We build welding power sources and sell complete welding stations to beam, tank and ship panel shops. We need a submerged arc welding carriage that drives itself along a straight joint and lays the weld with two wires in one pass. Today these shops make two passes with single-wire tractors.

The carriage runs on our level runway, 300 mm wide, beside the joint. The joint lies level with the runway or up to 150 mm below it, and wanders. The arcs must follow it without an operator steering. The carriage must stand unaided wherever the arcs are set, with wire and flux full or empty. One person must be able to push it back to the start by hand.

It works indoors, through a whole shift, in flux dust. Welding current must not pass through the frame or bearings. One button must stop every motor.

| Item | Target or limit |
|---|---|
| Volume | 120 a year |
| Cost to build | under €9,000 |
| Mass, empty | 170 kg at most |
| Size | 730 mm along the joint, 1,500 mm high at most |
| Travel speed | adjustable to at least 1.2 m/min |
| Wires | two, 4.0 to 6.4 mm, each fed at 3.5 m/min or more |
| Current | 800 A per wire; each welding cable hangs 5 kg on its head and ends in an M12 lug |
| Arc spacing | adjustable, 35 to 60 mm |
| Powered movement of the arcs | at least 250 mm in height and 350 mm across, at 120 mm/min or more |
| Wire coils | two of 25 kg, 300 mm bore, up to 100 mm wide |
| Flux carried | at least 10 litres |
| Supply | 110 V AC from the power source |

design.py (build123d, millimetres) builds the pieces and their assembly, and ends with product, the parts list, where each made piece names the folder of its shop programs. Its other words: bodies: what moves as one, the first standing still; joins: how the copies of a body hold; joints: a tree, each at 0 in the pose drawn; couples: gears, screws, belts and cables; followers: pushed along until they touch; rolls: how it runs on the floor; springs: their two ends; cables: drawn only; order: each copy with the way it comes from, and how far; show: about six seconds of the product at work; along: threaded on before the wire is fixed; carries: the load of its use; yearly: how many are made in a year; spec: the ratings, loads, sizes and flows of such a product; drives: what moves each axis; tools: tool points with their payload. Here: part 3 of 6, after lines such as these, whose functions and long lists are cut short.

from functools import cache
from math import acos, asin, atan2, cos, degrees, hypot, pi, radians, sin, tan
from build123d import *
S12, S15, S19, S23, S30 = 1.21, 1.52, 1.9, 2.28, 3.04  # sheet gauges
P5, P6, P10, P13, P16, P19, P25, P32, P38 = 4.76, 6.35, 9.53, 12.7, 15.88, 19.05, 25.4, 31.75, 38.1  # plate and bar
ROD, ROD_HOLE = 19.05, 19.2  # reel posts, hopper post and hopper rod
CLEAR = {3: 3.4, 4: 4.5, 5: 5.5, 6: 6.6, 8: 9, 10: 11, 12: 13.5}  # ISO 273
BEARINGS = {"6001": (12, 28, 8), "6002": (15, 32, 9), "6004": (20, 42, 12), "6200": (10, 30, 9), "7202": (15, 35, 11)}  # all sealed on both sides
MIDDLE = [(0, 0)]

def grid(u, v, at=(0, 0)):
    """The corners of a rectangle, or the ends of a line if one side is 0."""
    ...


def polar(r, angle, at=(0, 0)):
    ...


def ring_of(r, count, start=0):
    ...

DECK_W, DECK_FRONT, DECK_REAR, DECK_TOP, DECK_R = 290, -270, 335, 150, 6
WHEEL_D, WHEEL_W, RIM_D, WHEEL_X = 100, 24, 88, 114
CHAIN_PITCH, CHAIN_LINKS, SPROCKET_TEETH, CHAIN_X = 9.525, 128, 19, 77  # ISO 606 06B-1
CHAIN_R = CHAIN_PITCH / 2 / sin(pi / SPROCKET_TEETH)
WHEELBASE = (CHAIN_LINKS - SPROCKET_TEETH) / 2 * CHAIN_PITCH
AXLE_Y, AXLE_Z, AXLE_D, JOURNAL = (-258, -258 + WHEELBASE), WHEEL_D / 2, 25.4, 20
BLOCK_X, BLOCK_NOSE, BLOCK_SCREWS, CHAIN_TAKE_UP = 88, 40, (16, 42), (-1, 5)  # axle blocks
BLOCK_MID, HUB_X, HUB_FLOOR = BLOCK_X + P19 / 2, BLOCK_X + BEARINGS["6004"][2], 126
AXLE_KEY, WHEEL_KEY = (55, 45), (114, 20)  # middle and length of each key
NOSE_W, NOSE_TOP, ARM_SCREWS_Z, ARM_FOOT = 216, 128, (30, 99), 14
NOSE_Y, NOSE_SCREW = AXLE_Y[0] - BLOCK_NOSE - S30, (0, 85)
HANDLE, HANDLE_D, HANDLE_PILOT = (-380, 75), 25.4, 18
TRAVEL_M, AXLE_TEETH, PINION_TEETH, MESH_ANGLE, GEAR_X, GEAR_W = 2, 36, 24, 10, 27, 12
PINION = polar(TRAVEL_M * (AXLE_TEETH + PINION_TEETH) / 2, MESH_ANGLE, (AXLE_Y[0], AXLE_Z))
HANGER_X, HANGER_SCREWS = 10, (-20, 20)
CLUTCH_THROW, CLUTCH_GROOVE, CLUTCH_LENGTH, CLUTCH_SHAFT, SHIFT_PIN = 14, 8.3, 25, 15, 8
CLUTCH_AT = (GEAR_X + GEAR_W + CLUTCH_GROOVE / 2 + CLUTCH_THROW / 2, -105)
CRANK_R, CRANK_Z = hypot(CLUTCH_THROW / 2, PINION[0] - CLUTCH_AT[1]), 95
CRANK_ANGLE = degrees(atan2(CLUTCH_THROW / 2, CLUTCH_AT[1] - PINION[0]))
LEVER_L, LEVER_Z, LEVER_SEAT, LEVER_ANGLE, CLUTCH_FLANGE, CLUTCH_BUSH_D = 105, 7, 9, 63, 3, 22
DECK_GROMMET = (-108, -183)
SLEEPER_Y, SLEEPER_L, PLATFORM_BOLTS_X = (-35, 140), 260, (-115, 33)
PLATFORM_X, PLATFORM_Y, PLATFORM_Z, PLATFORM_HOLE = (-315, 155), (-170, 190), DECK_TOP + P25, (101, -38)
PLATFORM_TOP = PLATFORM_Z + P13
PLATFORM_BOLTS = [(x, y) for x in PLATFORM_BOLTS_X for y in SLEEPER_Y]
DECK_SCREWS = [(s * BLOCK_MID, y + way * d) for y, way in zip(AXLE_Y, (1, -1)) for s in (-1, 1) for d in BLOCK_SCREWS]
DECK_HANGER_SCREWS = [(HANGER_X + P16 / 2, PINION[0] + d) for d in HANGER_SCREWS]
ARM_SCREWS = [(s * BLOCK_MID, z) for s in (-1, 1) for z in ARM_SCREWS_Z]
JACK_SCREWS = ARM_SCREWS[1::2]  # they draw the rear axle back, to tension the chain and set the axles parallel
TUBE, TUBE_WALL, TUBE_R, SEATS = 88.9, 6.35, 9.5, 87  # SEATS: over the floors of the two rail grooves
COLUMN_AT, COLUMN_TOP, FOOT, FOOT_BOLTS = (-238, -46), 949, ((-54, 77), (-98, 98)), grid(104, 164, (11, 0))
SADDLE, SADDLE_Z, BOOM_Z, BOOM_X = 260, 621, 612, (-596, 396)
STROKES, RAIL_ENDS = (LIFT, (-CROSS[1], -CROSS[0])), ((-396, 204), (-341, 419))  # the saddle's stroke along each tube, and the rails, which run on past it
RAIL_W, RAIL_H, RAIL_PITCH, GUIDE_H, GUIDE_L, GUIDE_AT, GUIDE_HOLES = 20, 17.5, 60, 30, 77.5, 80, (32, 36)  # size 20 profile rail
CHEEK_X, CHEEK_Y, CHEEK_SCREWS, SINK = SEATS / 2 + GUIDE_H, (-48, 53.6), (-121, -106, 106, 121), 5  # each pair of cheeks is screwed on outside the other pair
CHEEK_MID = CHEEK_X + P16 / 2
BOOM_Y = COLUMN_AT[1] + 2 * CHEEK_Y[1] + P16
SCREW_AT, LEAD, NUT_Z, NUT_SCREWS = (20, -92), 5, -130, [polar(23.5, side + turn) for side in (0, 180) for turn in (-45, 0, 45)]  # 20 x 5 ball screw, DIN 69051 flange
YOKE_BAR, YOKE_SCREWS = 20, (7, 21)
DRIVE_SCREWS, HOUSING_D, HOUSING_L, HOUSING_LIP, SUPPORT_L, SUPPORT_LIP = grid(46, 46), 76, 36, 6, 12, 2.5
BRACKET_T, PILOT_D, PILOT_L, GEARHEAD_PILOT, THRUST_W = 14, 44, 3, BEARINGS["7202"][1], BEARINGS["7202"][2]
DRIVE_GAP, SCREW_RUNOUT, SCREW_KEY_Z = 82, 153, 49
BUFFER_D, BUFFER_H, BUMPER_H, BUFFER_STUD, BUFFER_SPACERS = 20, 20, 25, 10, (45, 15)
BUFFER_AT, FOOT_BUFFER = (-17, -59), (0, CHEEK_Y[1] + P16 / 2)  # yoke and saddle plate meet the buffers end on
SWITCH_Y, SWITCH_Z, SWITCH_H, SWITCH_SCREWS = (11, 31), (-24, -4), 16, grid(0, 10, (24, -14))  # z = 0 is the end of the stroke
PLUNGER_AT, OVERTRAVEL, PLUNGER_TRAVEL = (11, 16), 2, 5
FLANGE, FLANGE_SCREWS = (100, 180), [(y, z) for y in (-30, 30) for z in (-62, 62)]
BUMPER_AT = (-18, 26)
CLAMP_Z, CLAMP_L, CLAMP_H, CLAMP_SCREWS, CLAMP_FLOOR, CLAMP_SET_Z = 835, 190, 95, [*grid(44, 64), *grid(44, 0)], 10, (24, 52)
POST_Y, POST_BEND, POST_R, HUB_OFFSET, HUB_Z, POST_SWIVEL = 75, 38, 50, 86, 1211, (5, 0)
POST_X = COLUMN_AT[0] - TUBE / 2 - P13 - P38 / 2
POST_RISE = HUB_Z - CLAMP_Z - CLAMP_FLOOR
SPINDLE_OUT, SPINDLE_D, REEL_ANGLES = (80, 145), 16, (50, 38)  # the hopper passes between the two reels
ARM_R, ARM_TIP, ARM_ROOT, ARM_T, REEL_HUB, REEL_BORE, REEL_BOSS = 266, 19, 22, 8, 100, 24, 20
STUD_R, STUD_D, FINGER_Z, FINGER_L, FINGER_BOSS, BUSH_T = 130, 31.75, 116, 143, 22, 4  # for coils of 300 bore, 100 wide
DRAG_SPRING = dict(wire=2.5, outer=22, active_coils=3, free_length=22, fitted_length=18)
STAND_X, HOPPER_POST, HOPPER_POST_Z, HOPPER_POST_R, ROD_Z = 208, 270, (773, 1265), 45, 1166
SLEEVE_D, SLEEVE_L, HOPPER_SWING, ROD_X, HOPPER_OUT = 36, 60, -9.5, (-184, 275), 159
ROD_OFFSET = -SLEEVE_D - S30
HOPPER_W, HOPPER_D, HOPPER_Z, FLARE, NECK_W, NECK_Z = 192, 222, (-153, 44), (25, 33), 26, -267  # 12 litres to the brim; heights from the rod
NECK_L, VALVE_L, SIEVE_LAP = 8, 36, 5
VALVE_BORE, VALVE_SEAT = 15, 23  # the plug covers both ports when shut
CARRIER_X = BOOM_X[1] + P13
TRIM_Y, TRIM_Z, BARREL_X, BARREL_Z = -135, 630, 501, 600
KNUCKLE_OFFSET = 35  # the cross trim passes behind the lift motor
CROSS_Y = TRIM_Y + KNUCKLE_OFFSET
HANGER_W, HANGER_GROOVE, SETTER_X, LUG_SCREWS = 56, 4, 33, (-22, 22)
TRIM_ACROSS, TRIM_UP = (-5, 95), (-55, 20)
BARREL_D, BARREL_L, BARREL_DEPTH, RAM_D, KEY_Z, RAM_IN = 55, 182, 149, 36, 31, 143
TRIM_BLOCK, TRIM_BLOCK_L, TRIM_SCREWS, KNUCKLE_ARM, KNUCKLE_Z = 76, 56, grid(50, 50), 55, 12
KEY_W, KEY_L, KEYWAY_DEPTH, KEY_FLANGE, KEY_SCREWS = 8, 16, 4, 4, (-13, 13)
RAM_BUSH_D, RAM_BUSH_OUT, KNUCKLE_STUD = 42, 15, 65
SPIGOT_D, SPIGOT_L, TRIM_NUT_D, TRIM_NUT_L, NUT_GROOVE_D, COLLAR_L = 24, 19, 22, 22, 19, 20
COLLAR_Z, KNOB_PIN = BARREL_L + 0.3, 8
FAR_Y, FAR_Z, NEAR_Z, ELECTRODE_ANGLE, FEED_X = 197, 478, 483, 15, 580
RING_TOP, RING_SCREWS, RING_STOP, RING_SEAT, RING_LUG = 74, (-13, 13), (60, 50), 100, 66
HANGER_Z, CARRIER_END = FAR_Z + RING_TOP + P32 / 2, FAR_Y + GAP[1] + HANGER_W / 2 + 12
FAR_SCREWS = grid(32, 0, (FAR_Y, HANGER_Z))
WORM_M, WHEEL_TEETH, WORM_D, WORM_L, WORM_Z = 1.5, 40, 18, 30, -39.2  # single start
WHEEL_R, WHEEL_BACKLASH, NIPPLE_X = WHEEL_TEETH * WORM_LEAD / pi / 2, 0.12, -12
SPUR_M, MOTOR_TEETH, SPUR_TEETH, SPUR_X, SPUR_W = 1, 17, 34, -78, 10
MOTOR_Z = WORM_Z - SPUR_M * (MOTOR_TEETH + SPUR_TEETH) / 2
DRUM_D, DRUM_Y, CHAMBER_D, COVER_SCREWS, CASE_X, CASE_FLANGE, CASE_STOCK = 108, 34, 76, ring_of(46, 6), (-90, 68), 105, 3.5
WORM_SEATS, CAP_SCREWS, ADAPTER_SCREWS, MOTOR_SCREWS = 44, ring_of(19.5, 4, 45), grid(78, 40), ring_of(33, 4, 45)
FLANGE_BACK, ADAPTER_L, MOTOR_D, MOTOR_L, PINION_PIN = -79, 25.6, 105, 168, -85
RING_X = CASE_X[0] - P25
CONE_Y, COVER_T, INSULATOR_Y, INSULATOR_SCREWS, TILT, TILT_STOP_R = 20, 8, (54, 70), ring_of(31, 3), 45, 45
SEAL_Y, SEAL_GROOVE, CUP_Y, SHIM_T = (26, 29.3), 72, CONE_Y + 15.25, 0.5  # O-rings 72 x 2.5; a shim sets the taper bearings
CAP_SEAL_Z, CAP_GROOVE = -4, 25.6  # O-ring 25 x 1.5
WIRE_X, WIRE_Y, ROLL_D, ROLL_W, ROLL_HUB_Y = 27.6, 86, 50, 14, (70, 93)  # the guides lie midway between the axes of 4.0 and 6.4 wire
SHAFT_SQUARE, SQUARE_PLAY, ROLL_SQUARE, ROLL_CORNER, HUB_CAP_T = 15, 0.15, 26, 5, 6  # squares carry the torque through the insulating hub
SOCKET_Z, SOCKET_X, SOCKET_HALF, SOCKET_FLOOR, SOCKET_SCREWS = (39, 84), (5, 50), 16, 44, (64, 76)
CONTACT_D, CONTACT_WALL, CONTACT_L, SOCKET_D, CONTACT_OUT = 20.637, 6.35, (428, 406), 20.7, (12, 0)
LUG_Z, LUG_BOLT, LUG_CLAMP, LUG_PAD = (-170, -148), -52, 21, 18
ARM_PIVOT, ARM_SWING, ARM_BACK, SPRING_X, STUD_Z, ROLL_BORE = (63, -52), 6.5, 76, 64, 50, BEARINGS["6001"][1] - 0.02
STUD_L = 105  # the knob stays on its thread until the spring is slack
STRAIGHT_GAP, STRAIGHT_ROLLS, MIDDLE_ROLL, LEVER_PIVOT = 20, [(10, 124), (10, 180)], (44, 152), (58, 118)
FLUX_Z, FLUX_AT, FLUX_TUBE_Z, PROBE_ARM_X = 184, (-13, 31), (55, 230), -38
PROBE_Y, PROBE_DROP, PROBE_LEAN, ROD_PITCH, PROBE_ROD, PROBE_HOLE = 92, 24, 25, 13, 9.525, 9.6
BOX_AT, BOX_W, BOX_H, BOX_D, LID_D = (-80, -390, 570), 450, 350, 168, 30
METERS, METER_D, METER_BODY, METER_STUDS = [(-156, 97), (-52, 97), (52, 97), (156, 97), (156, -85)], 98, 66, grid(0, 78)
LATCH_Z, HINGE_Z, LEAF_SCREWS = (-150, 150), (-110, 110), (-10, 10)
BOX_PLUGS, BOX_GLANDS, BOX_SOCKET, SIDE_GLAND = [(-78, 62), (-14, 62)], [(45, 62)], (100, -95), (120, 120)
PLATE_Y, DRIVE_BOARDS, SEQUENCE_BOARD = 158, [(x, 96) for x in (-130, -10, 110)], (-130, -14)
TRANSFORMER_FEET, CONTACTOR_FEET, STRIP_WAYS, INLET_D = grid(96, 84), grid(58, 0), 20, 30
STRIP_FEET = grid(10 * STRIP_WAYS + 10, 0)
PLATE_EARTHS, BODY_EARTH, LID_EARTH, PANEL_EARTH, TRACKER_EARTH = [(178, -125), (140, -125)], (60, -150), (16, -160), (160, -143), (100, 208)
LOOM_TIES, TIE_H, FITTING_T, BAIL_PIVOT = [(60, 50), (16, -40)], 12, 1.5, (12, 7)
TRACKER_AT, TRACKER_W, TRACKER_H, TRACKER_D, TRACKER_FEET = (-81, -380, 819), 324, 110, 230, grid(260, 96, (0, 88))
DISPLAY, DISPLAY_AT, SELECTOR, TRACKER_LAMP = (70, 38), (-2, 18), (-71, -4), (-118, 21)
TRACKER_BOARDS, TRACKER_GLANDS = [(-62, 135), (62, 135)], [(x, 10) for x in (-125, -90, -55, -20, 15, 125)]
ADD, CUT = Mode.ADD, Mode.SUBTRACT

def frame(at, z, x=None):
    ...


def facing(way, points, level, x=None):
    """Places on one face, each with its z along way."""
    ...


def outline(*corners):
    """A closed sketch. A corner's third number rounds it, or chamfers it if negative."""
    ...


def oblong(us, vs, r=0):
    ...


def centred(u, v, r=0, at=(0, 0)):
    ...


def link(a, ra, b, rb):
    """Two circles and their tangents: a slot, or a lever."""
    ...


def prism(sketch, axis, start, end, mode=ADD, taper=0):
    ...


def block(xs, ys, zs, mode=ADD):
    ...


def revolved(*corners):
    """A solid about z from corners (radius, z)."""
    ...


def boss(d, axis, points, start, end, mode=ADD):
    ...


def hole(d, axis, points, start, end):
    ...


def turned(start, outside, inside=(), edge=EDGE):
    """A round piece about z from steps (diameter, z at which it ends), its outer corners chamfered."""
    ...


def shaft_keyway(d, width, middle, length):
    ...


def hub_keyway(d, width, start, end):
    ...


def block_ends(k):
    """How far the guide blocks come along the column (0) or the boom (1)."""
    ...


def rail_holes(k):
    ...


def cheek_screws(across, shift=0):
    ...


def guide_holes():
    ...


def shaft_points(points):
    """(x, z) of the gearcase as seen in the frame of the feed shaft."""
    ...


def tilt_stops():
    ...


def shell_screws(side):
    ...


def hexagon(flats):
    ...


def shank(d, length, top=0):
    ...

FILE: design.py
@cache
def star_knob(across, d, stud=0, through=False):
    hub, high = 0.36 * across, 0.6 * across
    with BuildPart() as knob:
        add(revolved((0, 0), (hub / 2, 0), (hub / 2, 0.6 * high, 0.04 * across), (across / 2, 0.72 * high, 0.04 * across), (across / 2, high, 0.08 * across), (0, high)))
        hole(0.26 * across, "Z", ring_of(0.55 * across, 7), 0.5 * high, high)
        if stud:
            shank(d, stud)
        else:
            hole(d, "Z", MIDDLE, 0, high if through else 20)
    return knob.part


def pinned_knob(across):
    with BuildPart() as knob:
        add(star_knob(across, 10))
        hole(3, "X", [(0, KNOB_PIN)], -across, across)
    return knob.part


def make_lock_lever():
    with BuildPart() as lever:
        shank(8, 25)
        turned(0, [(14, 20)])
        prism(link((0, 0), 5, polar(41, -125), 4), "Z", 13, 19)
    return lever.part


def make_thumb_screw():
    with BuildPart() as screw:
        shank(5, 10)
        turned(0, [(9, 6), (17, 12)])
    return screw.part


def buffer(high):
    with BuildPart() as part:
        shank(6, BUFFER_STUD)
        turned(0, [(BUFFER_D, high)], edge=0.8)
    return part.part


def hex_spacer(high):
    with BuildPart() as spacer:
        shank(6, BUFFER_STUD)
        prism(hexagon(10), "Z", 0, high)
        hole(6, "Z", MIDDLE, high, high - BUFFER_STUD - 1)
    return spacer.part


def make_rail_cap():
    with BuildPart() as cap:
        turned(-2.5, [(9.5, 0)], edge=0.2)
    return cap.part


def make_tracker_foot():
    high = TRACKER_AT[2] - TRACKER_H / 2 - BOX_AT[2] - BOX_H / 2
    with BuildPart() as foot:
        shank(4, 8)
        turned(0, [(24, high)])
        hole(4, "Z", MIDDLE, high, high - 8)
    return foot.part


def make_circlip():
    with BuildPart() as clip:
        boss(19.4, "Z", [(0.5, 0)], 0, 1)
        prism(oblong((-10.6, -5), (-4.5, 4.5), 1.6), "Z", 0, 1)
        hole(14.3, "Z", MIDDLE, 0, 1)
        block((-11, 0), (-0.8, 0.8), (0, 1), CUT)
        hole(1.7, "Z", grid(0, 5.2, (-8.8, 0)), 0, 1)
    return clip.part


def make_grommet():
    with BuildPart() as grommet:
        turned(-P5 - 2, [(16.5, -P5), (14, 0), (19, 2)], [(8, 2)])
    return grommet.part


# ---- Bought drive units
def make_sprocket():
    with BuildPart() as sprocket:
        boss(2 * CHAIN_R + 3.9, "Z", MIDDLE, -2.65, 2.65)
        hole(6.9, "Z", ring_of(CHAIN_R + 0.2, SPROCKET_TEETH), -3, 3)
        boss(45, "Z", MIDDLE, -22.35, 0)
        hole(AXLE_D + 0.03, "Z", MIDDLE, -23, 3)
        hub_keyway(AXLE_D, 6, -23, 3)
        hole(6, "Y", [(0, -14)], 23, 0)
    return sprocket.part


def make_chain():
    run, pins = WHEELBASE / CHAIN_PITCH, []
    for link_no in range(CHAIN_LINKS):
        step, back = link_no % (CHAIN_LINKS // 2), link_no >= CHAIN_LINKS // 2
        x, y = (step * CHAIN_PITCH, CHAIN_R) if step < run else polar(CHAIN_R, 90 - (step - run) * 360 / SPROCKET_TEETH, (WHEELBASE, 0))
        pins.append((WHEELBASE - x, -y) if back else (x, y))
    with BuildPart() as chain:
        for side in (-1, 1):
            prism(link((0, 0), CHAIN_R + 4.1, (WHEELBASE, 0), CHAIN_R + 4.1), "Z", side * 2.86, side * 5.4)
        prism(link((0, 0), CHAIN_R - 4.1, (WHEELBASE, 0), CHAIN_R - 4.1), "Z", -6, 6, CUT)
        boss(6.35, "Z", pins, -2.86, 2.86)
    return chain.part


GEARHEAD_MOTOR, GEARHEAD_FLANGE, GEARHEAD_END = (-40, 57), 72, 207  # motor axis (y, z), and x of its two ends
END_ENTRY = frame((GEARHEAD_END + 2, *GEARHEAD_MOTOR), "+X")  # where the motor's gland sits
SIDE_ENTRY = frame((GEARHEAD_END - 20, GEARHEAD_MOTOR[0], GEARHEAD_MOTOR[1] - 40), "-Z")


def make_gearhead():
    """Right-angle worm head with an 80 flange: output along z, mounting face on z = 0."""
    y, z = GEARHEAD_MOTOR
    with BuildPart() as head:
        turned(-2, [(GEARHEAD_PILOT - 0.05, 0), (84, 76), (78, 82)], [(27, 1), (25.2, 62), (0, 82)])
        prism(oblong((y - 23, y + 21), (z - 24, z + 24), 6), "X", -46, GEARHEAD_FLANGE - 10)
        prism(centred(80, 80, 6, GEARHEAD_MOTOR), "X", GEARHEAD_FLANGE - 10, GEARHEAD_FLANGE)
        boss(60, "X", [GEARHEAD_MOTOR], 40, GEARHEAD_FLANGE - 10)
        hole(6, "Z", DRIVE_SCREWS, 0, 15)
    return head.part


def gearhead_motor(entry):
    with BuildPart() as motor:
        with Locations(frame((GEARHEAD_FLANGE, *GEARHEAD_MOTOR), "+X")):
            add(revolved((0, 0), (37, 0), (37, 12), (36, 12), (36, 100), (37, 100), (37, GEARHEAD_END - GEARHEAD_FLANGE, 5), (0, GEARHEAD_END - GEARHEAD_FLANGE)))
        with Locations(entry):
            boss(22, "Z", MIDDLE, -10, 0)
            hole(12, "Z", MIDDLE, 0, -11)
    return motor.part


def make_hollow_output():
    with BuildPart() as shaft:
        turned(0, [(25, 61.8)], [(12, 42), (0, 61.8)], 0)
        hub_keyway(12, 4, 0, 42)
    return shaft.part


def make_travel_output():
    start, end = HANGER_X - GEAR_X, HANGER_X - GEAR_X - CLUTCH_LENGTH - CLUTCH_THROW
    with BuildPart() as shaft:
        turned(end - 4, [(CLUTCH_SHAFT - 0.05, end - 1), (14.3, end), (CLUTCH_SHAFT - 0.05, start), (25, 61.8)], edge=0)
        block((0, CLUTCH_SHAFT / 2 + 2), (-2.47, 2.47), (end + 1, start))  # feather key
    return shaft.part


def rail_section(play):
    w, n, h = RAIL_W / 2 + play, 7.3 + play, RAIL_H
    side = [(0, w), (0.45 * h, w), (0.58 * h, n), (0.68 * h, n), (0.8 * h, w), (h + play, w)]
    return outline(*side, *[(x, -y) for x, y in side[::-1]])


def rail(k):
    with BuildPart() as bar:
        prism(rail_section(0), "Z", *RAIL_ENDS[k])
        hole(6, "X", rail_holes(k), 0, RAIL_H)
        hole(9.5, "X", rail_holes(k), RAIL_H, 9)
    return bar.part


def make_guide_block():
    with BuildPart() as guide:
        block((4.6, GUIDE_H), (-22, 22), (-25.25, 25.25))
        block((4.6, GUIDE_H - 1.3), (-21.3, 21.3), (-GUIDE_L / 2, GUIDE_L / 2))  # end caps and wipers
        prism(rail_section(0.05), "Z", -GUIDE_L, GUIDE_L, CUT)
        hole(5, "X", grid(*GUIDE_HOLES), GUIDE_H, GUIDE_H - 6)
    return guide.part


def shoulder(stroke):
    """Where the ball screw seats on its thrust bearings, along the tube."""
    return stroke[1] - DRIVE_GAP + BRACKET_T + HOUSING_LIP


def thread_length(stroke):
    return shoulder(stroke) - stroke[0] + SCREW_RUNOUT


def ball_screw(stroke, tail):
    length = thread_length(stroke)
    with BuildPart() as screw:
        turned(-length - tail, [(15, -length)] * bool(tail) + [(20, 0), (15, 2 * THRUST_W + 8), (12, 66)])
        shaft_keyway(12, 4, SCREW_KEY_Z, 20)
    return screw.part


def make_ball_nut():
    with BuildPart() as part:
        turned(-10, [(58, 0), (36, 41)], [(20.4, 41)])
        block((-30, 30), (-22, 22), (-10, 41), Mode.INTERSECT)
        hole(CLEAR[6], "Z", NUT_SCREWS, -10, 0)
    return part.part


def make_limit_switch():
    """Lies on x = 0; its plunger points to +z."""
    with BuildPart() as switch:
        prism(oblong(SWITCH_Y, SWITCH_Z, 2), "X", 0, SWITCH_H)
        hole(5.1, "Z", [PLUNGER_AT], SWITCH_Z[1], -10 - PLUNGER_TRAVEL)
        hole(CLEAR[4], "X", SWITCH_SCREWS, 0, SWITCH_H)
    return switch.part


def make_switch_plunger():
    with BuildPart() as plunger:
        boss(5, "Z", [PLUNGER_AT], -10, OVERTRAVEL)
    return plunger.part


def make_feed_motor():
    r = MOTOR_D / 2
    with BuildPart() as motor:
        add(revolved((4.1, 3), (25, 3), (25, 0), (r, 0), (r, -14), (r - 1.5, -14), (r - 1.5, -122), (r, -122), (r, 8 - MOTOR_L, 7), (20, 6 - MOTOR_L), (20, -MOTOR_L, 2), (0, -MOTOR_L),
                     (0, -140.2), (30.5, -140.2), (30.5, -19.8), (4.1, -19.8)))
        hole(5, "Z", MOTOR_SCREWS, 0, -10)
        for side in (-1, 1):
            hole(20, "Y", [(0, -138)], side * r, side * (r - 8))
    return motor.part


def make_brush_cap():
    with BuildPart() as cap:
        turned(0, [(20, 10)])
        block((-10, 10), (-1, 1), (8.5, 10), CUT)
    return cap.part


def make_feed_rotor():
    face = CASE_X[0] - ADAPTER_L
    with BuildPart() as rotor:
        turned(-140, [(60, -20), (8, SPUR_X + SPUR_W + 1 - face)])
        hole(3, "X", [(0, PINION_PIN - face)], -5, 5)
    return rotor.part


def make_valve_body():
    with BuildPart() as body:
        turned(-VALVE_L - 30, [(21, -VALVE_L - 6), (30, -VALVE_L), (34, 0)], [(15, -13), (24, 0)])
        boss(27, "Y", [(0, -26)], -20, 18)
        hole(VALVE_BORE, "Z", MIDDLE, -VALVE_L - 30, -13)
        hole(VALVE_SEAT, "Y", [(0, -26)], -20, 14)
    return body.part


def make_valve_plug():
    with BuildPart() as plug:
        boss(VALVE_SEAT - 0.1, "Y", MIDDLE, -20, 14)
        boss(12, "Y", MIDDLE, -28, -20)
        hole(VALVE_BORE, "X", MIDDLE, -VALVE_SEAT, VALVE_SEAT)
        prism(link((0, 0), 4, (58, 0), 2.5), "Y", -27, -23)
    return plug.part


def make_probe():
    with BuildPart() as probe:
        turned(-108, [(6, -85), (11, -20), (16, 55), (13, 68), (9, 90)])
        block((-13, 13), (-12, 12), (-8, 8))
        boss(PROBE_ROD, "Y", MIDDLE, -34, 0)
        for side in (-1, 1):
            prism(link((0, -106), 1.5, (side * 7, -134), 1.2), "Y", -1.5, 1.5)  # forked finger
    return probe.part


def make_probe_boot():
    with BuildPart() as boot:
        add(revolved((4.25, 68), (6.5, 68), (5.5, 92), (3.5, 104), (2, 104), (2, 90), (4.25, 90)))  # stretched 6 % over the probe's tail
    return boot.part


# ---- Bought panel parts: z points out of the panel
TOGGLE_LEVER = Location((0, 0, 9), (8, 0, 0))


def make_meter_case():
    r = METER_D / 2
    with BuildPart() as case:
        add(revolved((0, -36), (METER_BODY / 2, -36), (METER_BODY / 2, 0), (r, 0), (r, 4, 2), (42, 7), (40, 13, 2), (36.5, 13), (36.5, 4), (0, 4)))
        boss(3, "Z", METER_STUDS, 0, -9)
        boss(4, "Z", grid(30, 0), -36, -44)
    return case.part


def make_meter_dial():
    with BuildPart() as dial:
        boss(73, "Z", MIDDLE, 4, 9)
        with Locations((0, -14, 9)):
            with PolarLocations(36, 11, 45, 90, endpoint=True):
                Box(6, 0.8, 0.8, mode=CUT)
    return dial.part


def make_meter_movement():
    with BuildPart() as movement:
        prism(oblong((-11, 11), (-32, -4), 9), "Z", 9, 11)
        prism(link((0, -14), 1, polar(38, 132, (0, -14)), 0.5), "Z", 9.5, 10.5)
    return movement.part


def make_toggle():
    with BuildPart() as switch:
        block((-8, 8), (-14, 14), (-20, 0))
        boss(12, "Z", MIDDLE, 0, 11)
        with Locations(TOGGLE_LEVER):
            add(revolved((0, 0), (1.8, 0), (3, 20, 2.5), (0, 20)))
        boss(3, "Z", grid(0, 18), -20, -27)
    return switch.part


def make_toggle_cap():
    with BuildPart() as cap:
        add(revolved((2.16, 6), (3.4, 6), (4.2, 21.5, 3.4), (0, 21.5), (0, 20), (3, 20, 2.5)))
    return cap.part


def make_potentiometer():
    with BuildPart() as pot:
        turned(-14, [(24, 0), (10, 8), (6, 20)])
    return pot.part


@cache
def control_knob(d):
    with BuildPart() as knob:
        add(revolved((8.5, 0), (d / 2, 0), (d / 2, 3), (0.4 * d, 5), (0.37 * d, 20, 2), (0, 20), (0, 16), (2.985, 16), (2.985, 10), (8.5, 10)))
        hole(3, "Z", ring_of(0.4 * d + 0.6, 12), 6, 20)
        block((-0.6, 0.6), (2, d / 2), (19.3, 20), CUT)
    return knob.part


@cache
def bezel(d, outside, high, deep, cap):
    """A button, lamp or fuse holder that goes in from the front; cap is the recess for its head."""
    with BuildPart() as part:
        turned(-deep, [(d, 0), (outside, high)], [(0, 2), (cap, high)] if cap else ())
    return part.part


@cache
def button_cap(d, high):
    with BuildPart() as cap:
        add(revolved((0, 2), (d / 2, 2), (d / 2, high, d / 6), (0, high)))
    return cap.part


@cache
def receptacle(d):
    with BuildPart() as part:
        turned(-12, [(d, 3), (d - 2, 16)], [(0, 8), (d - 6, 16)])
        prism(centred(d + 10, d + 10, 3), "Z", 0, 3)
    return part.part


def make_stop_cap():
    with BuildPart() as cap:
        add(revolved((0, 2), (12, 2), (12, 12), (20, 12, 2), (20, 24, 8), (0, 24)))  # mushroom head
    return cap.part


def make_plug():
    with BuildPart() as plug:
        turned(4, [(33, 26), (27, 44), (30, 56), (20, 64)], [(22, 16), (0, 64)])
        hole(2, "Z", ring_of(17, 18), 6, 24)
    return plug.part


def make_gland():
    with BuildPart() as gland:
        turned(-8, [(12, 5.5), (16.6, 22)], [(6.5, 22)])
        prism(hexagon(15), "Z", 0, 3.5)
        hole(6.5, "Z", MIDDLE, 0, 4)
    return gland.part


def make_display():
    with BuildPart() as display:
        prism(centred(DISPLAY[0] + 7, DISPLAY[1] + 7, 1), "Z", 0, 2.5)
        prism(centred(DISPLAY[0] - 0.2, DISPLAY[1] - 0.2), "Z", -22, 0)
        prism(centred(DISPLAY[0] - 4, DISPLAY[1] - 4), "Z", 1, 2.5, CUT)
        for side in (-1, 1):
            block((side * 30, side * (DISPLAY[0] / 2 + 0.5)), (-4, 4), (-S15 - 3, -S15))  # snap catches
    return display.part


def make_display_window():
    with BuildPart() as window:
        prism(centred(DISPLAY[0] - 4, DISPLAY[1] - 4), "Z", 1, 2)
    return window.part


def make_latch():
    with BuildPart() as latch:
        prism(oblong((-5, 44), (-10, 10), 3), "Z", 0, FITTING_T)
        prism(outline((7, 1), (7, 10, 3), (34, 10, 20), (52, 5, 1), (52, 3), (40, 1)), "Y", -9, 9)
        hole(3.1, "Y", [BAIL_PIVOT], -9, 9)
        hole(CLEAR[3], "Z", grid(0, 10), 0, FITTING_T)
    return latch.part


def make_latch_bail():
    with BuildPart() as bail:
        prism(outline((15, -13), (15, 13), (-33, 13, 5), (-33, -13, 5)), "Z", 4, 6.5)
        prism(oblong((-30.5, 20), (-10.5, 10.5), 2.5), "Z", 4, 6.5, CUT)
        boss(3, "Y", [BAIL_PIVOT], -13, 13)
    return bail.part


def make_latch_catch():
    with BuildPart() as catch:
        prism(oblong((-30.5, -21), (-9, 9), 1), "Z", 0, FITTING_T)
        block((-30.5, -29.3), (-7, 7), (1, 7))
        hole(CLEAR[3], "Z", grid(0, 10, (-26, 0)), 0, FITTING_T)
    return catch.part


def hinge_leaf(side):
    with BuildPart() as leaf:
        block((side * 3.2, side * 19), (-20, 20), (0, FITTING_T))
        for a, b in ((-20, -7), (7, 20)) if side > 0 else ((-6.8, 6.8),):
            boss(6, "Y", [(0, 3.1)], a, b)
            block((0, side * 4), (a, b), (0, FITTING_T))
        boss(3 if side > 0 else 3.05, "Y", [(0, 3.1)], -20, 20, ADD if side > 0 else CUT)
        hole(CLEAR[3], "Z", [(side * 13, v) for v in LEAF_SCREWS], 0, FITTING_T)
    return leaf.part


def make_earth_lug():
    with BuildPart() as lug:
        prism(link((0, 0), 4, (7, 0), 2.1), "Z", 0, 1.6)
        boss(4.2, "X", [(0, 2.1)], 7, 14)
        hole(2.6, "X", [(0, 2.1)], 14, 9.5)
        hole(4.3, "Z", MIDDLE, 0, 1.6)
    return lug.part


def make_loom_tie():
    with BuildPart() as tie:
        prism(centred(20, 20, 2), "Z", 0, 3)
        boss(21, "X", [(0, TIE_H)], -2, 2)
        hole(18, "X", [(0, TIE_H + 0.2)], -2, 2)
    return tie.part


def make_transformer():
    with BuildPart() as transformer:
        prism(centred(112, 98, 3), "Z", 0, 2)
        block((-57, 57), (-33, 33), (2, 95))
        prism(centred(74, 108, 12), "Z", 16, 80)
        hole(CLEAR[4], "Z", TRANSFORMER_FEET, 0, 2)
    return transformer.part


def make_contactor():
    with BuildPart() as contactor:
        prism(centred(70, 36, 4), "Z", 0, 2)
        prism(centred(44, 36, 4), "Z", 2, 44)
        boss(6, "Z", grid(22, 0), 44, 50)
        hole(CLEAR[4], "Z", CONTACTOR_FEET, 0, 2)
    return contactor.part


def make_terminal_strip():
    half = 5 * STRIP_WAYS
    with BuildPart() as strip:
        block((-half - 11, half + 11), (-14, 14), (0, 8))
        with Locations((0, 0, 13)):
            with GridLocations(10, 1, STRIP_WAYS + 1, 1):
                Box(1.6, 28, 10)
        boss(5, "Z", [(x, y) for x in range(5 - half, half, 10) for y in (-7, 7)], 8, 11)
        hole(CLEAR[4], "Z", STRIP_FEET, 0, 8)
    return strip.part


# ---- Places
def on(bases, *places):
    """Each of the places in each of the base frames."""
    return [base * place for base in bases for place in places]


def up(z):
    return Pos(0, 0, z)


OVER, HALF_TURN, HERE = Rot(180, 0, 0), Rot(0, 0, 180), Location()
AXLES = [frame((0, AXLE_Y[0], AXLE_Z), "+X"), frame((0, AXLE_Y[1], AXLE_Z), "+X") * Rot(0, 0, 180 / SPROCKET_TEETH)]
AXLE_ENDS = on(AXLES, HERE, OVER)
PINION_TURN = Rot(0, 0, (90 + MESH_ANGLE - 180 / PINION_TEETH) % (360 / PINION_TEETH))
TRAVEL_DRIVE, PINION_AXIS = frame((HANGER_X, *PINION), "-X", "+Y"), frame((0, *PINION), "+X") * PINION_TURN
CLUTCH_TOP, CRANK = Pos(*CLUTCH_AT, PLATFORM_TOP + CLUTCH_FLANGE), Pos(*CLUTCH_AT, CRANK_Z) * Rot(0, 0, -CRANK_ANGLE)
SIDES = (1, -1)
SLIDES = [Pos(*COLUMN_AT, SADDLE_Z), frame((COLUMN_AT[0], BOOM_Y, BOOM_Z), "+X")]
FLIPS = [HERE, Rot(0, 180, 0)]
RAIL_SEATS = [on([slide], Pos(SEATS / 2, 0, 0), HALF_TURN * Pos(SEATS / 2, 0, 0)) for slide in SLIDES]
CHEEKS = on(SLIDES, *[flip * Pos(CHEEK_X, 0, 0) for flip in FLIPS])
SCREW_AXES = [slide * Pos(side * SCREW_AT[0], SCREW_AT[1], 0) for slide, side in zip(SLIDES, SIDES)]
SHOULDERS = [axis * up(shoulder(stroke)) for axis, stroke in zip(SCREW_AXES, STROKES)]
GEARHEADS, TAIL = on(SHOULDERS, up(HOUSING_L - HOUSING_LIP)), SHOULDERS[1] * up(-thread_length(STROKES[1]))
SWITCHES = [RAIL_SEATS[k][k] * Pos((TUBE - SEATS) / 2, 0, z) * flip for k in (0, 1) for z, flip in zip(block_ends(k), (HERE, OVER))]
SADDLE_AT = Pos(COLUMN_AT[0], COLUMN_AT[1] + CHEEK_Y[1], SADDLE_Z)
POST_CLAMP = Pos(POST_X, COLUMN_AT[1], CLAMP_Z + CLAMP_H / 2)
POSTS = [Pos(POST_X, COLUMN_AT[1] - side * POST_Y, CLAMP_Z + CLAMP_FLOOR) * Rot(0, 0, swivel) for side, swivel in zip(SIDES, POST_SWIVEL)]
HUBS = [post * frame((HUB_OFFSET, -side * out, POST_RISE), "-Y" if side > 0 else "+Y") for post, side, out in zip(POSTS, SIDES, SPINDLE_OUT)]

REELS = [hub * Rot(0, 0, angle) for hub, angle in zip(HUBS, REEL_ANGLES)]
STUDS = on(REELS, *[Rot(0, 0, 90 * k) * Pos(STUD_R, 0, 0) for k in range(4)])
DRAG_TOP = REEL_HUB + BUSH_T + 3 + DRAG_SPRING["fitted_length"]
CROSS_CLAMP = Pos(HOPPER_POST, BOOM_Y, ROD_Z) * Rot(0, 0, HOPPER_SWING)
SLEEVES = on([CROSS_CLAMP], frame((0, 0, 0), "+Z", "+Y"), frame((0, ROD_OFFSET, 0), "+X", "-Y"))
HOPPER = CROSS_CLAMP * Pos(HOPPER_OUT, ROD_OFFSET, 0)
NECK = HOPPER * up(NECK_Z - 0.8)
VALVE = NECK * up(-NECK_L)
BARRELS = [frame((CARRIER_X, CROSS_Y, TRIM_Z), "-X"), Pos(BARREL_X, TRIM_Y, BARREL_Z)]
RAM_TOPS = [BARRELS[0] * up(RAM_IN + TRIM_ACROSS[0]), BARRELS[1] * up(RAM_IN - TRIM_UP[1])]
KNOBS_AT = on(BARRELS, up(COLLAR_Z + COLLAR_L))
RAM_FOOT, FAR_HANGER = Pos(BARREL_X, TRIM_Y, NEAR_Z + RING_TOP), Pos(CARRIER_X + P16, FAR_Y, FAR_Z + RING_TOP)
RINGS = [Pos(FEED_X + RING_X, TRIM_Y, NEAR_Z), Pos(FEED_X + RING_X, FAR_Y, FAR_Z)]
CASES = [Pos(FEED_X, TRIM_Y, NEAR_Z) * Rot(ELECTRODE_ANGLE, 0, 0) * up(-MOTOR_Z), Pos(FEED_X, FAR_Y, FAR_Z - MOTOR_Z)]
SHAFTS = [case * frame((0, 0, 0), way, "-Z") for case, way in zip(CASES, ("+Y", "-Y"))]
WORMS, MOTOR_AXES = on(CASES, frame((0, 0, WORM_Z), "+X")), on(CASES, frame((0, 0, MOTOR_Z), "+X"))
MOTORS, ROTOR_TURN = on(MOTOR_AXES, up(CASE_X[0] - ADAPTER_L)), Rot(0, 0, 180 / MOTOR_TEETH)
WIRES = [case * Pos(0, side * WIRE_Y, 0) for case, side in zip(CASES, SIDES)]
BRACKETS, OUTWARD = [WIRES[0], WIRES[1] * OVER], ("+Y", "-Y")
TUBES = [wire * Pos(WIRE_X, 0, -SOCKET_FLOOR - out) for wire, out in zip(WIRES, CONTACT_OUT)]
TUBE_ENDS = [tube * up(-length) for tube, length in zip(TUBES, CONTACT_L)]
LUGS = [wire * Pos(WIRE_X, 0, z) * turn for wire, z, turn in zip(WIRES, LUG_Z, (HERE, OVER))]
PRESSURE_AXES, SPRING_AXES = on(WIRES, frame((ROLL_D, 0, 0), "+Y")), on(WIRES, frame((SPRING_X, 0, STUD_Z), "+X"))
STRAIGHT_AXES = on(WIRES, *facing("+Y", [*STRAIGHT_ROLLS, MIDDLE_ROLL], 0))
FAR_WIRE = Pos(FEED_X + WIRE_X, FAR_Y - WIRE_Y, 0)
FLUX_CLAMP = FAR_WIRE * up(FLUX_Z)
PROBE_BLOCKS = [FLUX_CLAMP * Pos(PROBE_ARM_X - ROD_PITCH / 2, PROBE_Y, 0), FLUX_CLAMP * Pos(PROBE_ARM_X - 1.5 * ROD_PITCH, PROBE_Y, -PROBE_DROP) * HALF_TURN]
PROBE = FLUX_CLAMP * Pos(PROBE_ARM_X - 2 * ROD_PITCH, PROBE_Y + 24, -PROBE_DROP) * Rot(0, -PROBE_LEAN, 0)
BOX, TRACKER = Pos(*BOX_AT), Pos(*TRACKER_AT)
TRACKER_BACK = TRACKER * Pos(0, TRACKER_D, 0) * HALF_TURN
LATCHES = on([BOX], *facing("-X", [(LID_D + 14, z) for z in LATCH_Z], -BOX_W / 2, "+Y"))
HINGES = on([BOX], *facing("+X", [(LID_D + 1, z) for z in HINGE_Z], BOX_W / 2, "+Y"))


def panel(points, lift=0):
    return on([BOX], *facing("-Y", points, -S19 - lift))


def face(points, lift=0):
    return on([TRACKER], *facing("-Y", points, 3 - lift))


def inside(points, lift=0):
    return on([BOX], *facing("-Y", points, PLATE_Y - lift))


def box_floor(points, lift=0):
    return on([BOX], *facing("-Z", points, -BOX_H / 2 - lift))


def box_side(points, lift=0):
    return on([BOX], *facing("+X", points, BOX_W / 2 + lift))


def tracker_floor(points, lift=0):
    return on([TRACKER], *facing("+Z", points, S15 - TRACKER_H / 2 + lift))


def behind(places, t):
    return on(places, up(-t) * OVER)


GLANDS = [*box_floor(BOX_GLANDS), *box_side([SIDE_GLAND]), *on([TRACKER_BACK], *facing("-Y", TRACKER_GLANDS, 3))]
FITTINGS = [place for latch, leaf in ((0, 13), (-26, -13)) for place in on(LATCHES, *facing("+Z", grid(0, 10, (latch, 0)), 0)) + on(HINGES, *facing("+Z", [(leaf, v) for v in LEAF_SCREWS], 0))]
SHELL_HOLES = on([TRACKER], *[place for side in (-1, 1) for way, x in (("+X", 1), ("-X", -1)) for place in facing(way, shell_screws(side), x * TRACKER_W / 2)])
EARTHS = inside(PLATE_EARTHS) + tracker_floor([TRACKER_EARTH]) + behind(box_side([BODY_EARTH, LID_EARTH]), S15) + behind(panel([PANEL_EARTH]), S19)

AT = {}  # where each copy of each piece stands
# Chassis
AT["Deck"] = [HERE]
AT["Sleeper"] = [Pos(0, y, DECK_TOP) for y in SLEEPER_Y]
AT["Platform"] = [up(PLATFORM_Z)]
AT["Platform bolt"] = facing("+Z", PLATFORM_BOLTS, PLATFORM_TOP)
AT["Right axle block"] = [Pos(BLOCK_X, AXLE_Y[0], AXLE_Z), Pos(-BLOCK_X, AXLE_Y[1], AXLE_Z) * HALF_TURN]
AT["Left axle block"] = [Pos(-BLOCK_X, AXLE_Y[0], AXLE_Z), Pos(BLOCK_X, AXLE_Y[1], AXLE_Z) * HALF_TURN]
AT["Deck screw"] = facing("+Z", DECK_SCREWS[:2], DECK_TOP + P6) + facing("+Z", DECK_SCREWS[2:] + DECK_HANGER_SCREWS, DECK_TOP)
AT["Jack screw"] = facing("+Y", JACK_SCREWS, DECK_REAR)
AT["Axle"] = AXLES
AT["Axle bearing inner"] = on(AXLE_ENDS, up(BLOCK_X))
AT["Axle bearing outer"] = AT["Axle bearing inner"]
AT["Wheel"] = on(AXLE_ENDS, up(HUB_X))
AT["Tread"] = on(AXLE_ENDS, up(WHEEL_X))
AT["Wheel key"] = on(AXLE_ENDS, up(WHEEL_KEY[0]))
AT["Wheel washer"] = on(AXLE_ENDS, up(HUB_FLOOR))
AT["Wheel lock washer"] = on(AXLE_ENDS, up(HUB_FLOOR + 2))
AT["Wheel screw"] = on(AXLE_ENDS, up(HUB_FLOOR + 4))
AT["Axle key"] = on(AXLES, up(AXLE_KEY[0]))
AT["Sprocket"] = on(AXLES, up(CHAIN_X))
AT["Sprocket screw"] = on(AXLES, *facing("+Y", [(0, CHAIN_X - 14)], AXLE_D / 2 + 10))
AT["Chain"] = [frame((CHAIN_X, AXLE_Y[0], AXLE_Z), "+X", "+Y")]
AT["Axle gear"] = [AXLES[0] * up(GEAR_X)]
AT["Gear screw"] = on(AXLES[:1], *facing("+Y", [(0, GEAR_X + GEAR_W + 7)], AXLE_D / 2 + 10))
AT["Motor hanger"] = [Pos(HANGER_X, *PINION)]
AT["Travel gearhead"] = [TRAVEL_DRIVE]
AT["Travel motor"] = [TRAVEL_DRIVE]
AT["Travel gland"] = [TRAVEL_DRIVE * END_ENTRY]
AT["Travel output"] = [PINION_AXIS * up(HANGER_X) * OVER]
AT["Hanger screw"] = on([Pos(HANGER_X, *PINION)], *facing("+X", DRIVE_SCREWS, P16))
AT["Clutch pinion"] = [PINION_AXIS * up(GEAR_X)]
AT["Clutch circlip"] = [PINION_AXIS * up(GEAR_X + CLUTCH_LENGTH + CLUTCH_THROW)]
AT["Clutch bush"] = [Pos(*CLUTCH_AT, PLATFORM_TOP)]
AT["Clutch shaft"] = [CLUTCH_TOP * Rot(0, 0, -CRANK_ANGLE)]
AT["Clutch lever"] = [CLUTCH_TOP * up(LEVER_Z) * Rot(0, 0, LEVER_ANGLE) * Rot(0, 90, 0)]
AT["Clutch crank"] = [CRANK]
AT["Crank pin"] = [CRANK * frame((-12, 0, P13 / 2), "+X")]
AT["Shift pin"] = [CRANK * Pos(0, -CRANK_R, P13) * OVER]
AT["Clutch washer"] = [CRANK * up(P13)]
AT["Nose"] = [Pos(0, NOSE_Y, 0)]
AT["Nose screw"] = facing("-Y", [NOSE_SCREW], NOSE_Y)
AT["Handle arm"] = [Pos(side * BLOCK_MID, NOSE_Y, 0) for side in SIDES]
AT["Arm screw"] = facing("-Y", ARM_SCREWS, NOSE_Y - ARM_FOOT)
AT["Handle bar"] = [frame((0, *HANDLE), "+X")]
AT["Handle washer"] = facing("+X", [HANDLE], BLOCK_X + P19) + facing("-X", [HANDLE], -BLOCK_X - P19)
AT["Handle screw"] = on(AT["Handle washer"], up(2))
AT["Deck grommet"] = [Pos(*DECK_GROMMET, DECK_TOP)]
# Column, saddle and boom
AT["Column foot"] = [Pos(*COLUMN_AT, PLATFORM_TOP)]
AT["Foot bolt"] = on([Pos(*COLUMN_AT, 0)], *facing("+Z", FOOT_BOLTS, PLATFORM_TOP + P13))
AT["Column"] = SLIDES[:1]
AT["Column cap"] = [Pos(*COLUMN_AT, COLUMN_TOP - P6)]
AT["Boom"] = SLIDES[1:]
AT["Boom cap"] = [SLIDES[1] * up(BOOM_X[0] - COLUMN_AT[0])]
AT["Boom flange"] = [Pos(BOOM_X[1], BOOM_Y, BOOM_Z)]
AT["Screw bracket"] = [slide * up(stroke[1] - DRIVE_GAP + BRACKET_T / 2) * flip for slide, stroke, flip in zip(SLIDES, STROKES, FLIPS)] + [SLIDES[1] * up(STROKES[1][0] - SCREW_RUNOUT - SUPPORT_L - BRACKET_T / 2) * FLIPS[1]]
AT["Lift rail"] = RAIL_SEATS[0]
AT["Cross rail"] = RAIL_SEATS[1]
AT["Lift rail screw"] = on(RAIL_SEATS[0], *facing("+X", rail_holes(0), 9))
AT["Lift rail cap"] = on(RAIL_SEATS[0], *facing("+X", rail_holes(0), RAIL_H))
AT["Cross rail screw"] = on(RAIL_SEATS[1], *facing("+X", rail_holes(1), 9))
AT["Cross rail cap"] = on(RAIL_SEATS[1], *facing("+X", rail_holes(1), RAIL_H))
AT["Guide block"] = on(RAIL_SEATS[0] + RAIL_SEATS[1], up(-GUIDE_AT), up(GUIDE_AT))
AT["Buffer post"] = [AT["Column foot"][0] * Pos(*FOOT_BUFFER, P13)]
AT["Buffer spacer"] = [AT["Screw bracket"][2] * Pos(*BUFFER_AT, -BRACKET_T / 2) * OVER]
AT["Buffer"] = [AT["Buffer post"][0] * up(BUFFER_SPACERS[0]), AT["Screw bracket"][0] * Pos(*BUFFER_AT, -BRACKET_T / 2) * OVER,
                AT["Buffer spacer"][0] * up(BUFFER_SPACERS[1]), AT["Screw bracket"][1] * Pos(*BUFFER_AT, BRACKET_T / 2)]
AT["Bumper"] = [AT["Boom cap"][0] * Pos(*BUMPER_AT[::-1], 0) * OVER]
AT["Limit switch"] = SWITCHES
AT["Switch plunger"] = SWITCHES
AT["Switch screw"] = on(SWITCHES, *facing("+X", SWITCH_SCREWS, SWITCH_H))
AT["Saddle plate"] = [SADDLE_AT]
AT["Saddle cheek"] = CHEEKS
AT["Cheek screw"] = on([SADDLE_AT], *facing("+Y", cheek_screws("X"), P16), *facing("-Y", cheek_screws("Z", BOOM_Z - SADDLE_Z), 0))
AT["Block screw"] = on(CHEEKS, *facing("+X", guide_holes(), P16 - SINK))
AT["Nut yoke"] = [slide * up(NUT_Z + sum(YOKE_SCREWS) / 2) * flip for slide, flip in zip(SLIDES, FLIPS)]
AT["Yoke screw"] = on(SLIDES, *facing("-Y", [(side * CHEEK_MID, NUT_Z + z) for side in SIDES for z in YOKE_SCREWS], CHEEK_Y[0] - YOKE_BAR))
AT["Lift ball screw"] = [SHOULDERS[0]]
AT["Lift ball nut"] = [SCREW_AXES[0] * up(NUT_Z)]
AT["Cross ball screw"] = [SHOULDERS[1]]
AT["Cross ball nut"] = [SCREW_AXES[1] * up(NUT_Z)]
AT["Nut screw"] = on(SCREW_AXES, *facing("-Z", NUT_SCREWS, NUT_Z - 10))
AT["Thrust housing"] = on(SHOULDERS, up(-HOUSING_LIP))
AT["Thrust bearing inner"] = on(SHOULDERS, HERE, up(THRUST_W))  # a preloaded pair, face to face
AT["Thrust bearing outer"] = AT["Thrust bearing inner"]
AT["Screw lock nut"] = on(SHOULDERS, up(2 * THRUST_W))
AT["Bearing sleeve"] = AT["Screw lock nut"]
AT["Screw key"] = on(SHOULDERS, up(SCREW_KEY_Z))
AT["Slide gearhead"] = GEARHEADS
AT["Slide motor"] = GEARHEADS
AT["Slide gland"] = on(GEARHEADS, SIDE_ENTRY)
AT["Slide output"] = GEARHEADS
AT["Drive screw"] = on(SHOULDERS, *facing("-Z", DRIVE_SCREWS, -HOUSING_LIP - BRACKET_T))
AT["Support housing"] = [TAIL * up(-SUPPORT_L)]
AT["Support bearing inner"] = [TAIL * up(-9)]
AT["Support bearing outer"] = AT["Support bearing inner"]
AT["Support screw"] = on([TAIL], *facing("-Z", DRIVE_SCREWS, -SUPPORT_L - BRACKET_T))
# Reels
AT["Clamp packer"] = [POST_CLAMP * Pos(P38 / 2, 0, 0)]
AT["Post clamp"] = [POST_CLAMP]
AT["Clamp screw"] = on([POST_CLAMP], *facing("-X", CLAMP_SCREWS, 8 - P38 / 2))
AT["Post screw"] = on([POST_CLAMP], *facing("-X", [(y, z - CLAMP_H / 2) for y in (-POST_Y, POST_Y) for z in CLAMP_SET_Z], -ROD / 2 - 12))
AT["Reel post"] = POSTS
AT["Front spindle"] = [HUBS[0] * Rot(0, 0, 90 - POST_BEND)]
AT["Rear spindle"] = [HUBS[1] * Rot(0, 0, POST_BEND - 90)]
AT["Reel spider"] = REELS
AT["Reel bush"] = on(REELS, OVER, up(REEL_HUB))
AT["Reel stud"] = STUDS
AT["Stud nut"] = on(STUDS, OVER)
AT["Reel finger"] = on(STUDS, up(FINGER_Z))
AT["Finger nut"] = on(STUDS, up(FINGER_Z + FINGER_BOSS))
AT["Drag washer"] = on(HUBS, up(REEL_HUB + BUSH_T))
AT["Drag spring"] = on(HUBS, up(REEL_HUB + BUSH_T + 3))
AT["Drag seat"] = on(HUBS, up(DRAG_TOP))
AT["Drag nut"] = on(HUBS, up(DRAG_TOP + 2.5))
# Hopper
AT["Post stand"] = [Pos(STAND_X, BOOM_Y, BOOM_Z + TUBE / 2)]
AT["Stand screw"] = [Pos(STAND_X, BOOM_Y, HOPPER_POST_Z[0] + ROD / 2 + 12)]
AT["Stand pin"] = [frame((STAND_X, BOOM_Y - 18, HOPPER_POST_Z[0]), "+Y")]
AT["Hopper post"] = [Pos(HOPPER_POST, BOOM_Y, HOPPER_POST_Z[0])]
AT["Clamp sleeve"] = SLEEVES
AT["Clamp web"] = [CROSS_CLAMP * Pos(0, -SLEEVE_D / 2 - S30, 0)]
AT["Sleeve screw"] = on(SLEEVES, *facing("+X", grid(0, 20), ROD / 2 + 10))
AT["Hopper rod"] = [CROSS_CLAMP * Pos(0, ROD_OFFSET, 0)]
AT["Hopper front"] = on([HOPPER], HERE, HALF_TURN)
AT["Hopper side"] = on([HOPPER], Rot(0, 0, 90), Rot(0, 0, -90))
AT["Hopper sleeve"] = [HOPPER]
AT["Hopper screw"] = on([HOPPER], *facing("-Z", grid(HOPPER_W + 18, 0), -ROD / 2 - 8))
AT["Hopper neck"] = [NECK]
AT["Sieve"] = [HOPPER * up(HOPPER_Z[1] + SIEVE_LAP * FLARE[1] / FLARE[0])]
AT["Valve body"] = [VALVE]
AT["Valve plug"] = [VALVE * up(-26)]
AT["Hose clip"] = [VALVE * up(-VALVE_L - 13)]
# Carrier and trims
AT["Carrier plate"] = [Pos(CARRIER_X, 0, 0)]
AT["Carrier bolt"] = facing("+X", [(BOOM_Y + y, BOOM_Z + z) for y, z in FLANGE_SCREWS], CARRIER_X + P16)
AT["Ram bush"] = [frame((CARRIER_X + P16, CROSS_Y, TRIM_Z), "+X")]
AT["Far hanger"] = [FAR_HANGER]
AT["Gap washer"] = facing("-X", FAR_SCREWS, CARRIER_X)
AT["Gap screw"] = on(AT["Gap washer"], up(1.6))
AT["Gap lug"] = [Pos(CARRIER_X, CARRIER_END, HANGER_Z)]
AT["Gap lug screw"] = on(AT["Gap lug"], *facing("+Y", [(P16 / 2, z) for z in LUG_SCREWS], P10))
AT["Setting screw"] = on(AT["Gap lug"], *facing("+Y", [(P16 + SETTER_X, 0)], P10))
AT["Setting nut"] = behind(AT["Setting screw"], P10 + 0.1)
AT["Far ring screw"] = on(RINGS[1:], *facing("+Z", [(P25 / 2, y) for y in RING_SCREWS], RING_TOP + P32))
AT["Slide block"] = BARRELS[:1]
AT["Slide block screw"] = on(BARRELS[:1], *facing("-Z", TRIM_SCREWS, -P16))
AT["Cross barrel"] = BARRELS[:1]
AT["Trim barrel"] = [BARRELS[1] * HALF_TURN]
AT["Cross ram"] = BARRELS[:1]
AT["Upright ram"] = BARRELS[1:]
AT["Trim nut"] = on(RAM_TOPS, up(-TRIM_NUT_L))
AT["Trim nut screw"] = on(RAM_TOPS, frame((NUT_GROOVE_D / 2 + 8, 0, -TRIM_NUT_L / 2), "+X"))
AT["Trim screw"] = BARRELS
AT["Trim collar"] = on(BARRELS, up(COLLAR_Z))
AT["Cross knob"] = KNOBS_AT[:1]
AT["Upright knob"] = KNOBS_AT[1:]
AT["Knob pin"] = on(KNOBS_AT, frame((-8, 0, KNOB_PIN), "+X"))
AT["Ram key"] = [barrel * frame((0, side * TRIM_BLOCK / 2, KEY_Z), way) for barrel, side, way in zip(BARRELS, SIDES, OUTWARD)]
AT["Key screw"] = on(AT["Ram key"], *facing("+Z", [(0, v) for v in KEY_SCREWS], KEY_FLANGE))
AT["Cross lock"] = [BARRELS[0] * frame((0, -RAM_D / 2 + 0.03 - 25, KEY_Z), "-Y", "+Z")]
AT["Upright lock"] = [BARRELS[1] * frame((0, RAM_D / 2 - 0.03 + 25, KEY_Z), "+Y")]
AT["Knuckle"] = BARRELS[1:]
AT["Knuckle knob"] = [BARRELS[1] * frame((SPIGOT_L / 2 - KNUCKLE_ARM, KNUCKLE_OFFSET + 0.015 - SPIGOT_D / 2 - KNUCKLE_STUD, TRIM_Z - BARREL_Z), "-Y")]
AT["Ram pin"] = [BARRELS[1] * Pos(SPIGOT_L / 2 - KNUCKLE_ARM, KNUCKLE_OFFSET, KNUCKLE_Z + 1), RAM_FOOT * frame((0, 20, P19 - SPIGOT_L / 2), "-Y")]
AT["Ram foot"] = [RAM_FOOT]
AT["Near ring screw"] = on(RINGS[:1], *facing("+Z", [(P25 / 2, y) for y in RING_SCREWS], RING_TOP + P19 - 8.5))
AT["Head ring"] = RINGS
AT["Ring clamp screw"] = on(RINGS, *facing("-Y", [(P25 / 2, -RING_LUG - 2)], -15))
# Feed heads
AT["Gearcase"] = CASES
AT["Grease nipple"] = on(CASES, *facing("-Z", [(NIPPLE_X, 0)], WORM_Z - 27))
AT["Angle stop"] = on(CASES, *facing("-X", [polar(*RING_STOP, (0, MOTOR_Z))], FLANGE_BACK))
AT["Gearcase cover"] = on(SHAFTS, OVER)
AT["Bearing cover"] = SHAFTS
AT["Cover seal"] = on(SHAFTS, up(sum(SEAL_Y) / 2), up(-sum(SEAL_Y) / 2))
AT["Cup shim"] = on(SHAFTS, OVER * up(CUP_Y))
AT["Cover screw"] = on(SHAFTS, *facing("+Z", shaft_points(COVER_SCREWS), DRUM_Y + COVER_T), *facing("-Z", shaft_points(COVER_SCREWS), -DRUM_Y - COVER_T - 1))
AT["Feed shaft"] = SHAFTS
AT["Worm wheel"] = SHAFTS
AT["Worm wheel key"] = on(SHAFTS, up(4))
AT["Taper cone"] = on(SHAFTS, up(CONE_Y), OVER * up(CONE_Y))
AT["Taper cup"] = AT["Taper cone"]
AT["Shaft seal"] = on(SHAFTS, up(DRUM_Y + COVER_T + 3))
AT["Worm"] = WORMS
AT["Worm bearing inner"] = on(WORMS, up(-WORM_SEATS) * OVER, up(WORM_SEATS), up(WORM_SEATS + 8))
AT["Worm bearing outer"] = AT["Worm bearing inner"]
AT["Worm spur"] = on(WORMS, up(SPUR_X))
AT["Spur key"] = on(WORMS, up(SPUR_X + 18))
AT["Worm washer"] = on(WORMS, up(SPUR_X) * OVER, up(WORM_SEATS + 16))
AT["Worm lock washer"] = on(AT["Worm washer"], up(1.2))
AT["Worm screw"] = on(AT["Worm washer"], up(2.4))
AT["Worm cap"] = on(WORMS, up(CASE_X[1]))
AT["Cap seal"] = on(AT["Worm cap"], up(CAP_SEAL_Z))
AT["Cap screw"] = on(AT["Worm cap"], *facing("+Z", CAP_SCREWS, 6))
AT["Motor adapter"] = MOTORS
AT["Adapter screw"] = on(CASES, *facing("+X", [(y, MOTOR_Z + z) for y, z in ADAPTER_SCREWS], FLANGE_BACK))
AT["Feed motor"] = MOTORS
AT["Brush cap"] = on(MOTORS, *facing("+Y", [(0, -138)], MOTOR_D / 2 - 8), *facing("-Y", [(0, -138)], 8 - MOTOR_D / 2))
AT["Feed rotor"] = on(MOTORS, ROTOR_TURN)
AT["Motor screw"] = on(MOTORS, *facing("+Z", MOTOR_SCREWS, 12))
AT["Motor pinion"] = on(MOTOR_AXES, up(SPUR_X) * ROTOR_TURN)
AT["Pinion pin"] = on(MOTOR_AXES, ROTOR_TURN * frame((-7, 0, PINION_PIN), "+X"))
AT["Insulating ring"] = SHAFTS
AT["Insulator screw"] = on(SHAFTS, *facing("+Z", INSULATOR_SCREWS, DRUM_Y + COVER_T + 7))
AT["Tilt stop"] = [shaft * Pos(*stop, INSULATOR_Y[0] - 7) for shaft, stop in zip(SHAFTS, tilt_stops())]
AT["Roll hub"] = SHAFTS
AT["Feed roll"] = on(SHAFTS, up(WIRE_Y))
AT["Hub cap"] = on(SHAFTS, up(ROLL_HUB_Y[1]))
AT["Hub washer"] = on(AT["Hub cap"], up(HUB_CAP_T))
AT["Hub lock washer"] = on(AT["Hub washer"], up(1.6))
AT["Hub screw"] = on(AT["Hub lock washer"], up(1.6))
AT["Guide bracket"] = BRACKETS
AT["Tilt clamp screw"] = on(BRACKETS, *facing("+Z", [(-62, (INSULATOR_Y[0] - WIRE_Y - SOCKET_HALF) / 2)], 13))
AT["Socket screw"] = on(WIRES, *facing("-X", [(0, side * z) for side in SIDES for z in SOCKET_SCREWS], WIRE_X - CONTACT_D / 2 - 12))
AT["Pressure arm"] = WIRES
AT["Arm pivot"] = [wire * frame((ARM_PIVOT[0], side * SOCKET_HALF, ARM_PIVOT[1]), way) for wire, side, way in zip(WIRES, SIDES, OUTWARD)]
AT["Pressure roll"] = PRESSURE_AXES
AT["Pressure bearing inner"] = on(PRESSURE_AXES, up(-BEARINGS["6001"][2] / 2))
AT["Pressure bearing outer"] = AT["Pressure bearing inner"]
AT["Pressure sleeve"] = PRESSURE_AXES
AT["Pressure pin"] = on(PRESSURE_AXES, up(-15))
AT["Spring stud"] = on(SPRING_AXES, up(SOCKET_X[1] - 12 + STUD_L - SPRING_X))
AT["Pressure spring"] = SPRING_AXES
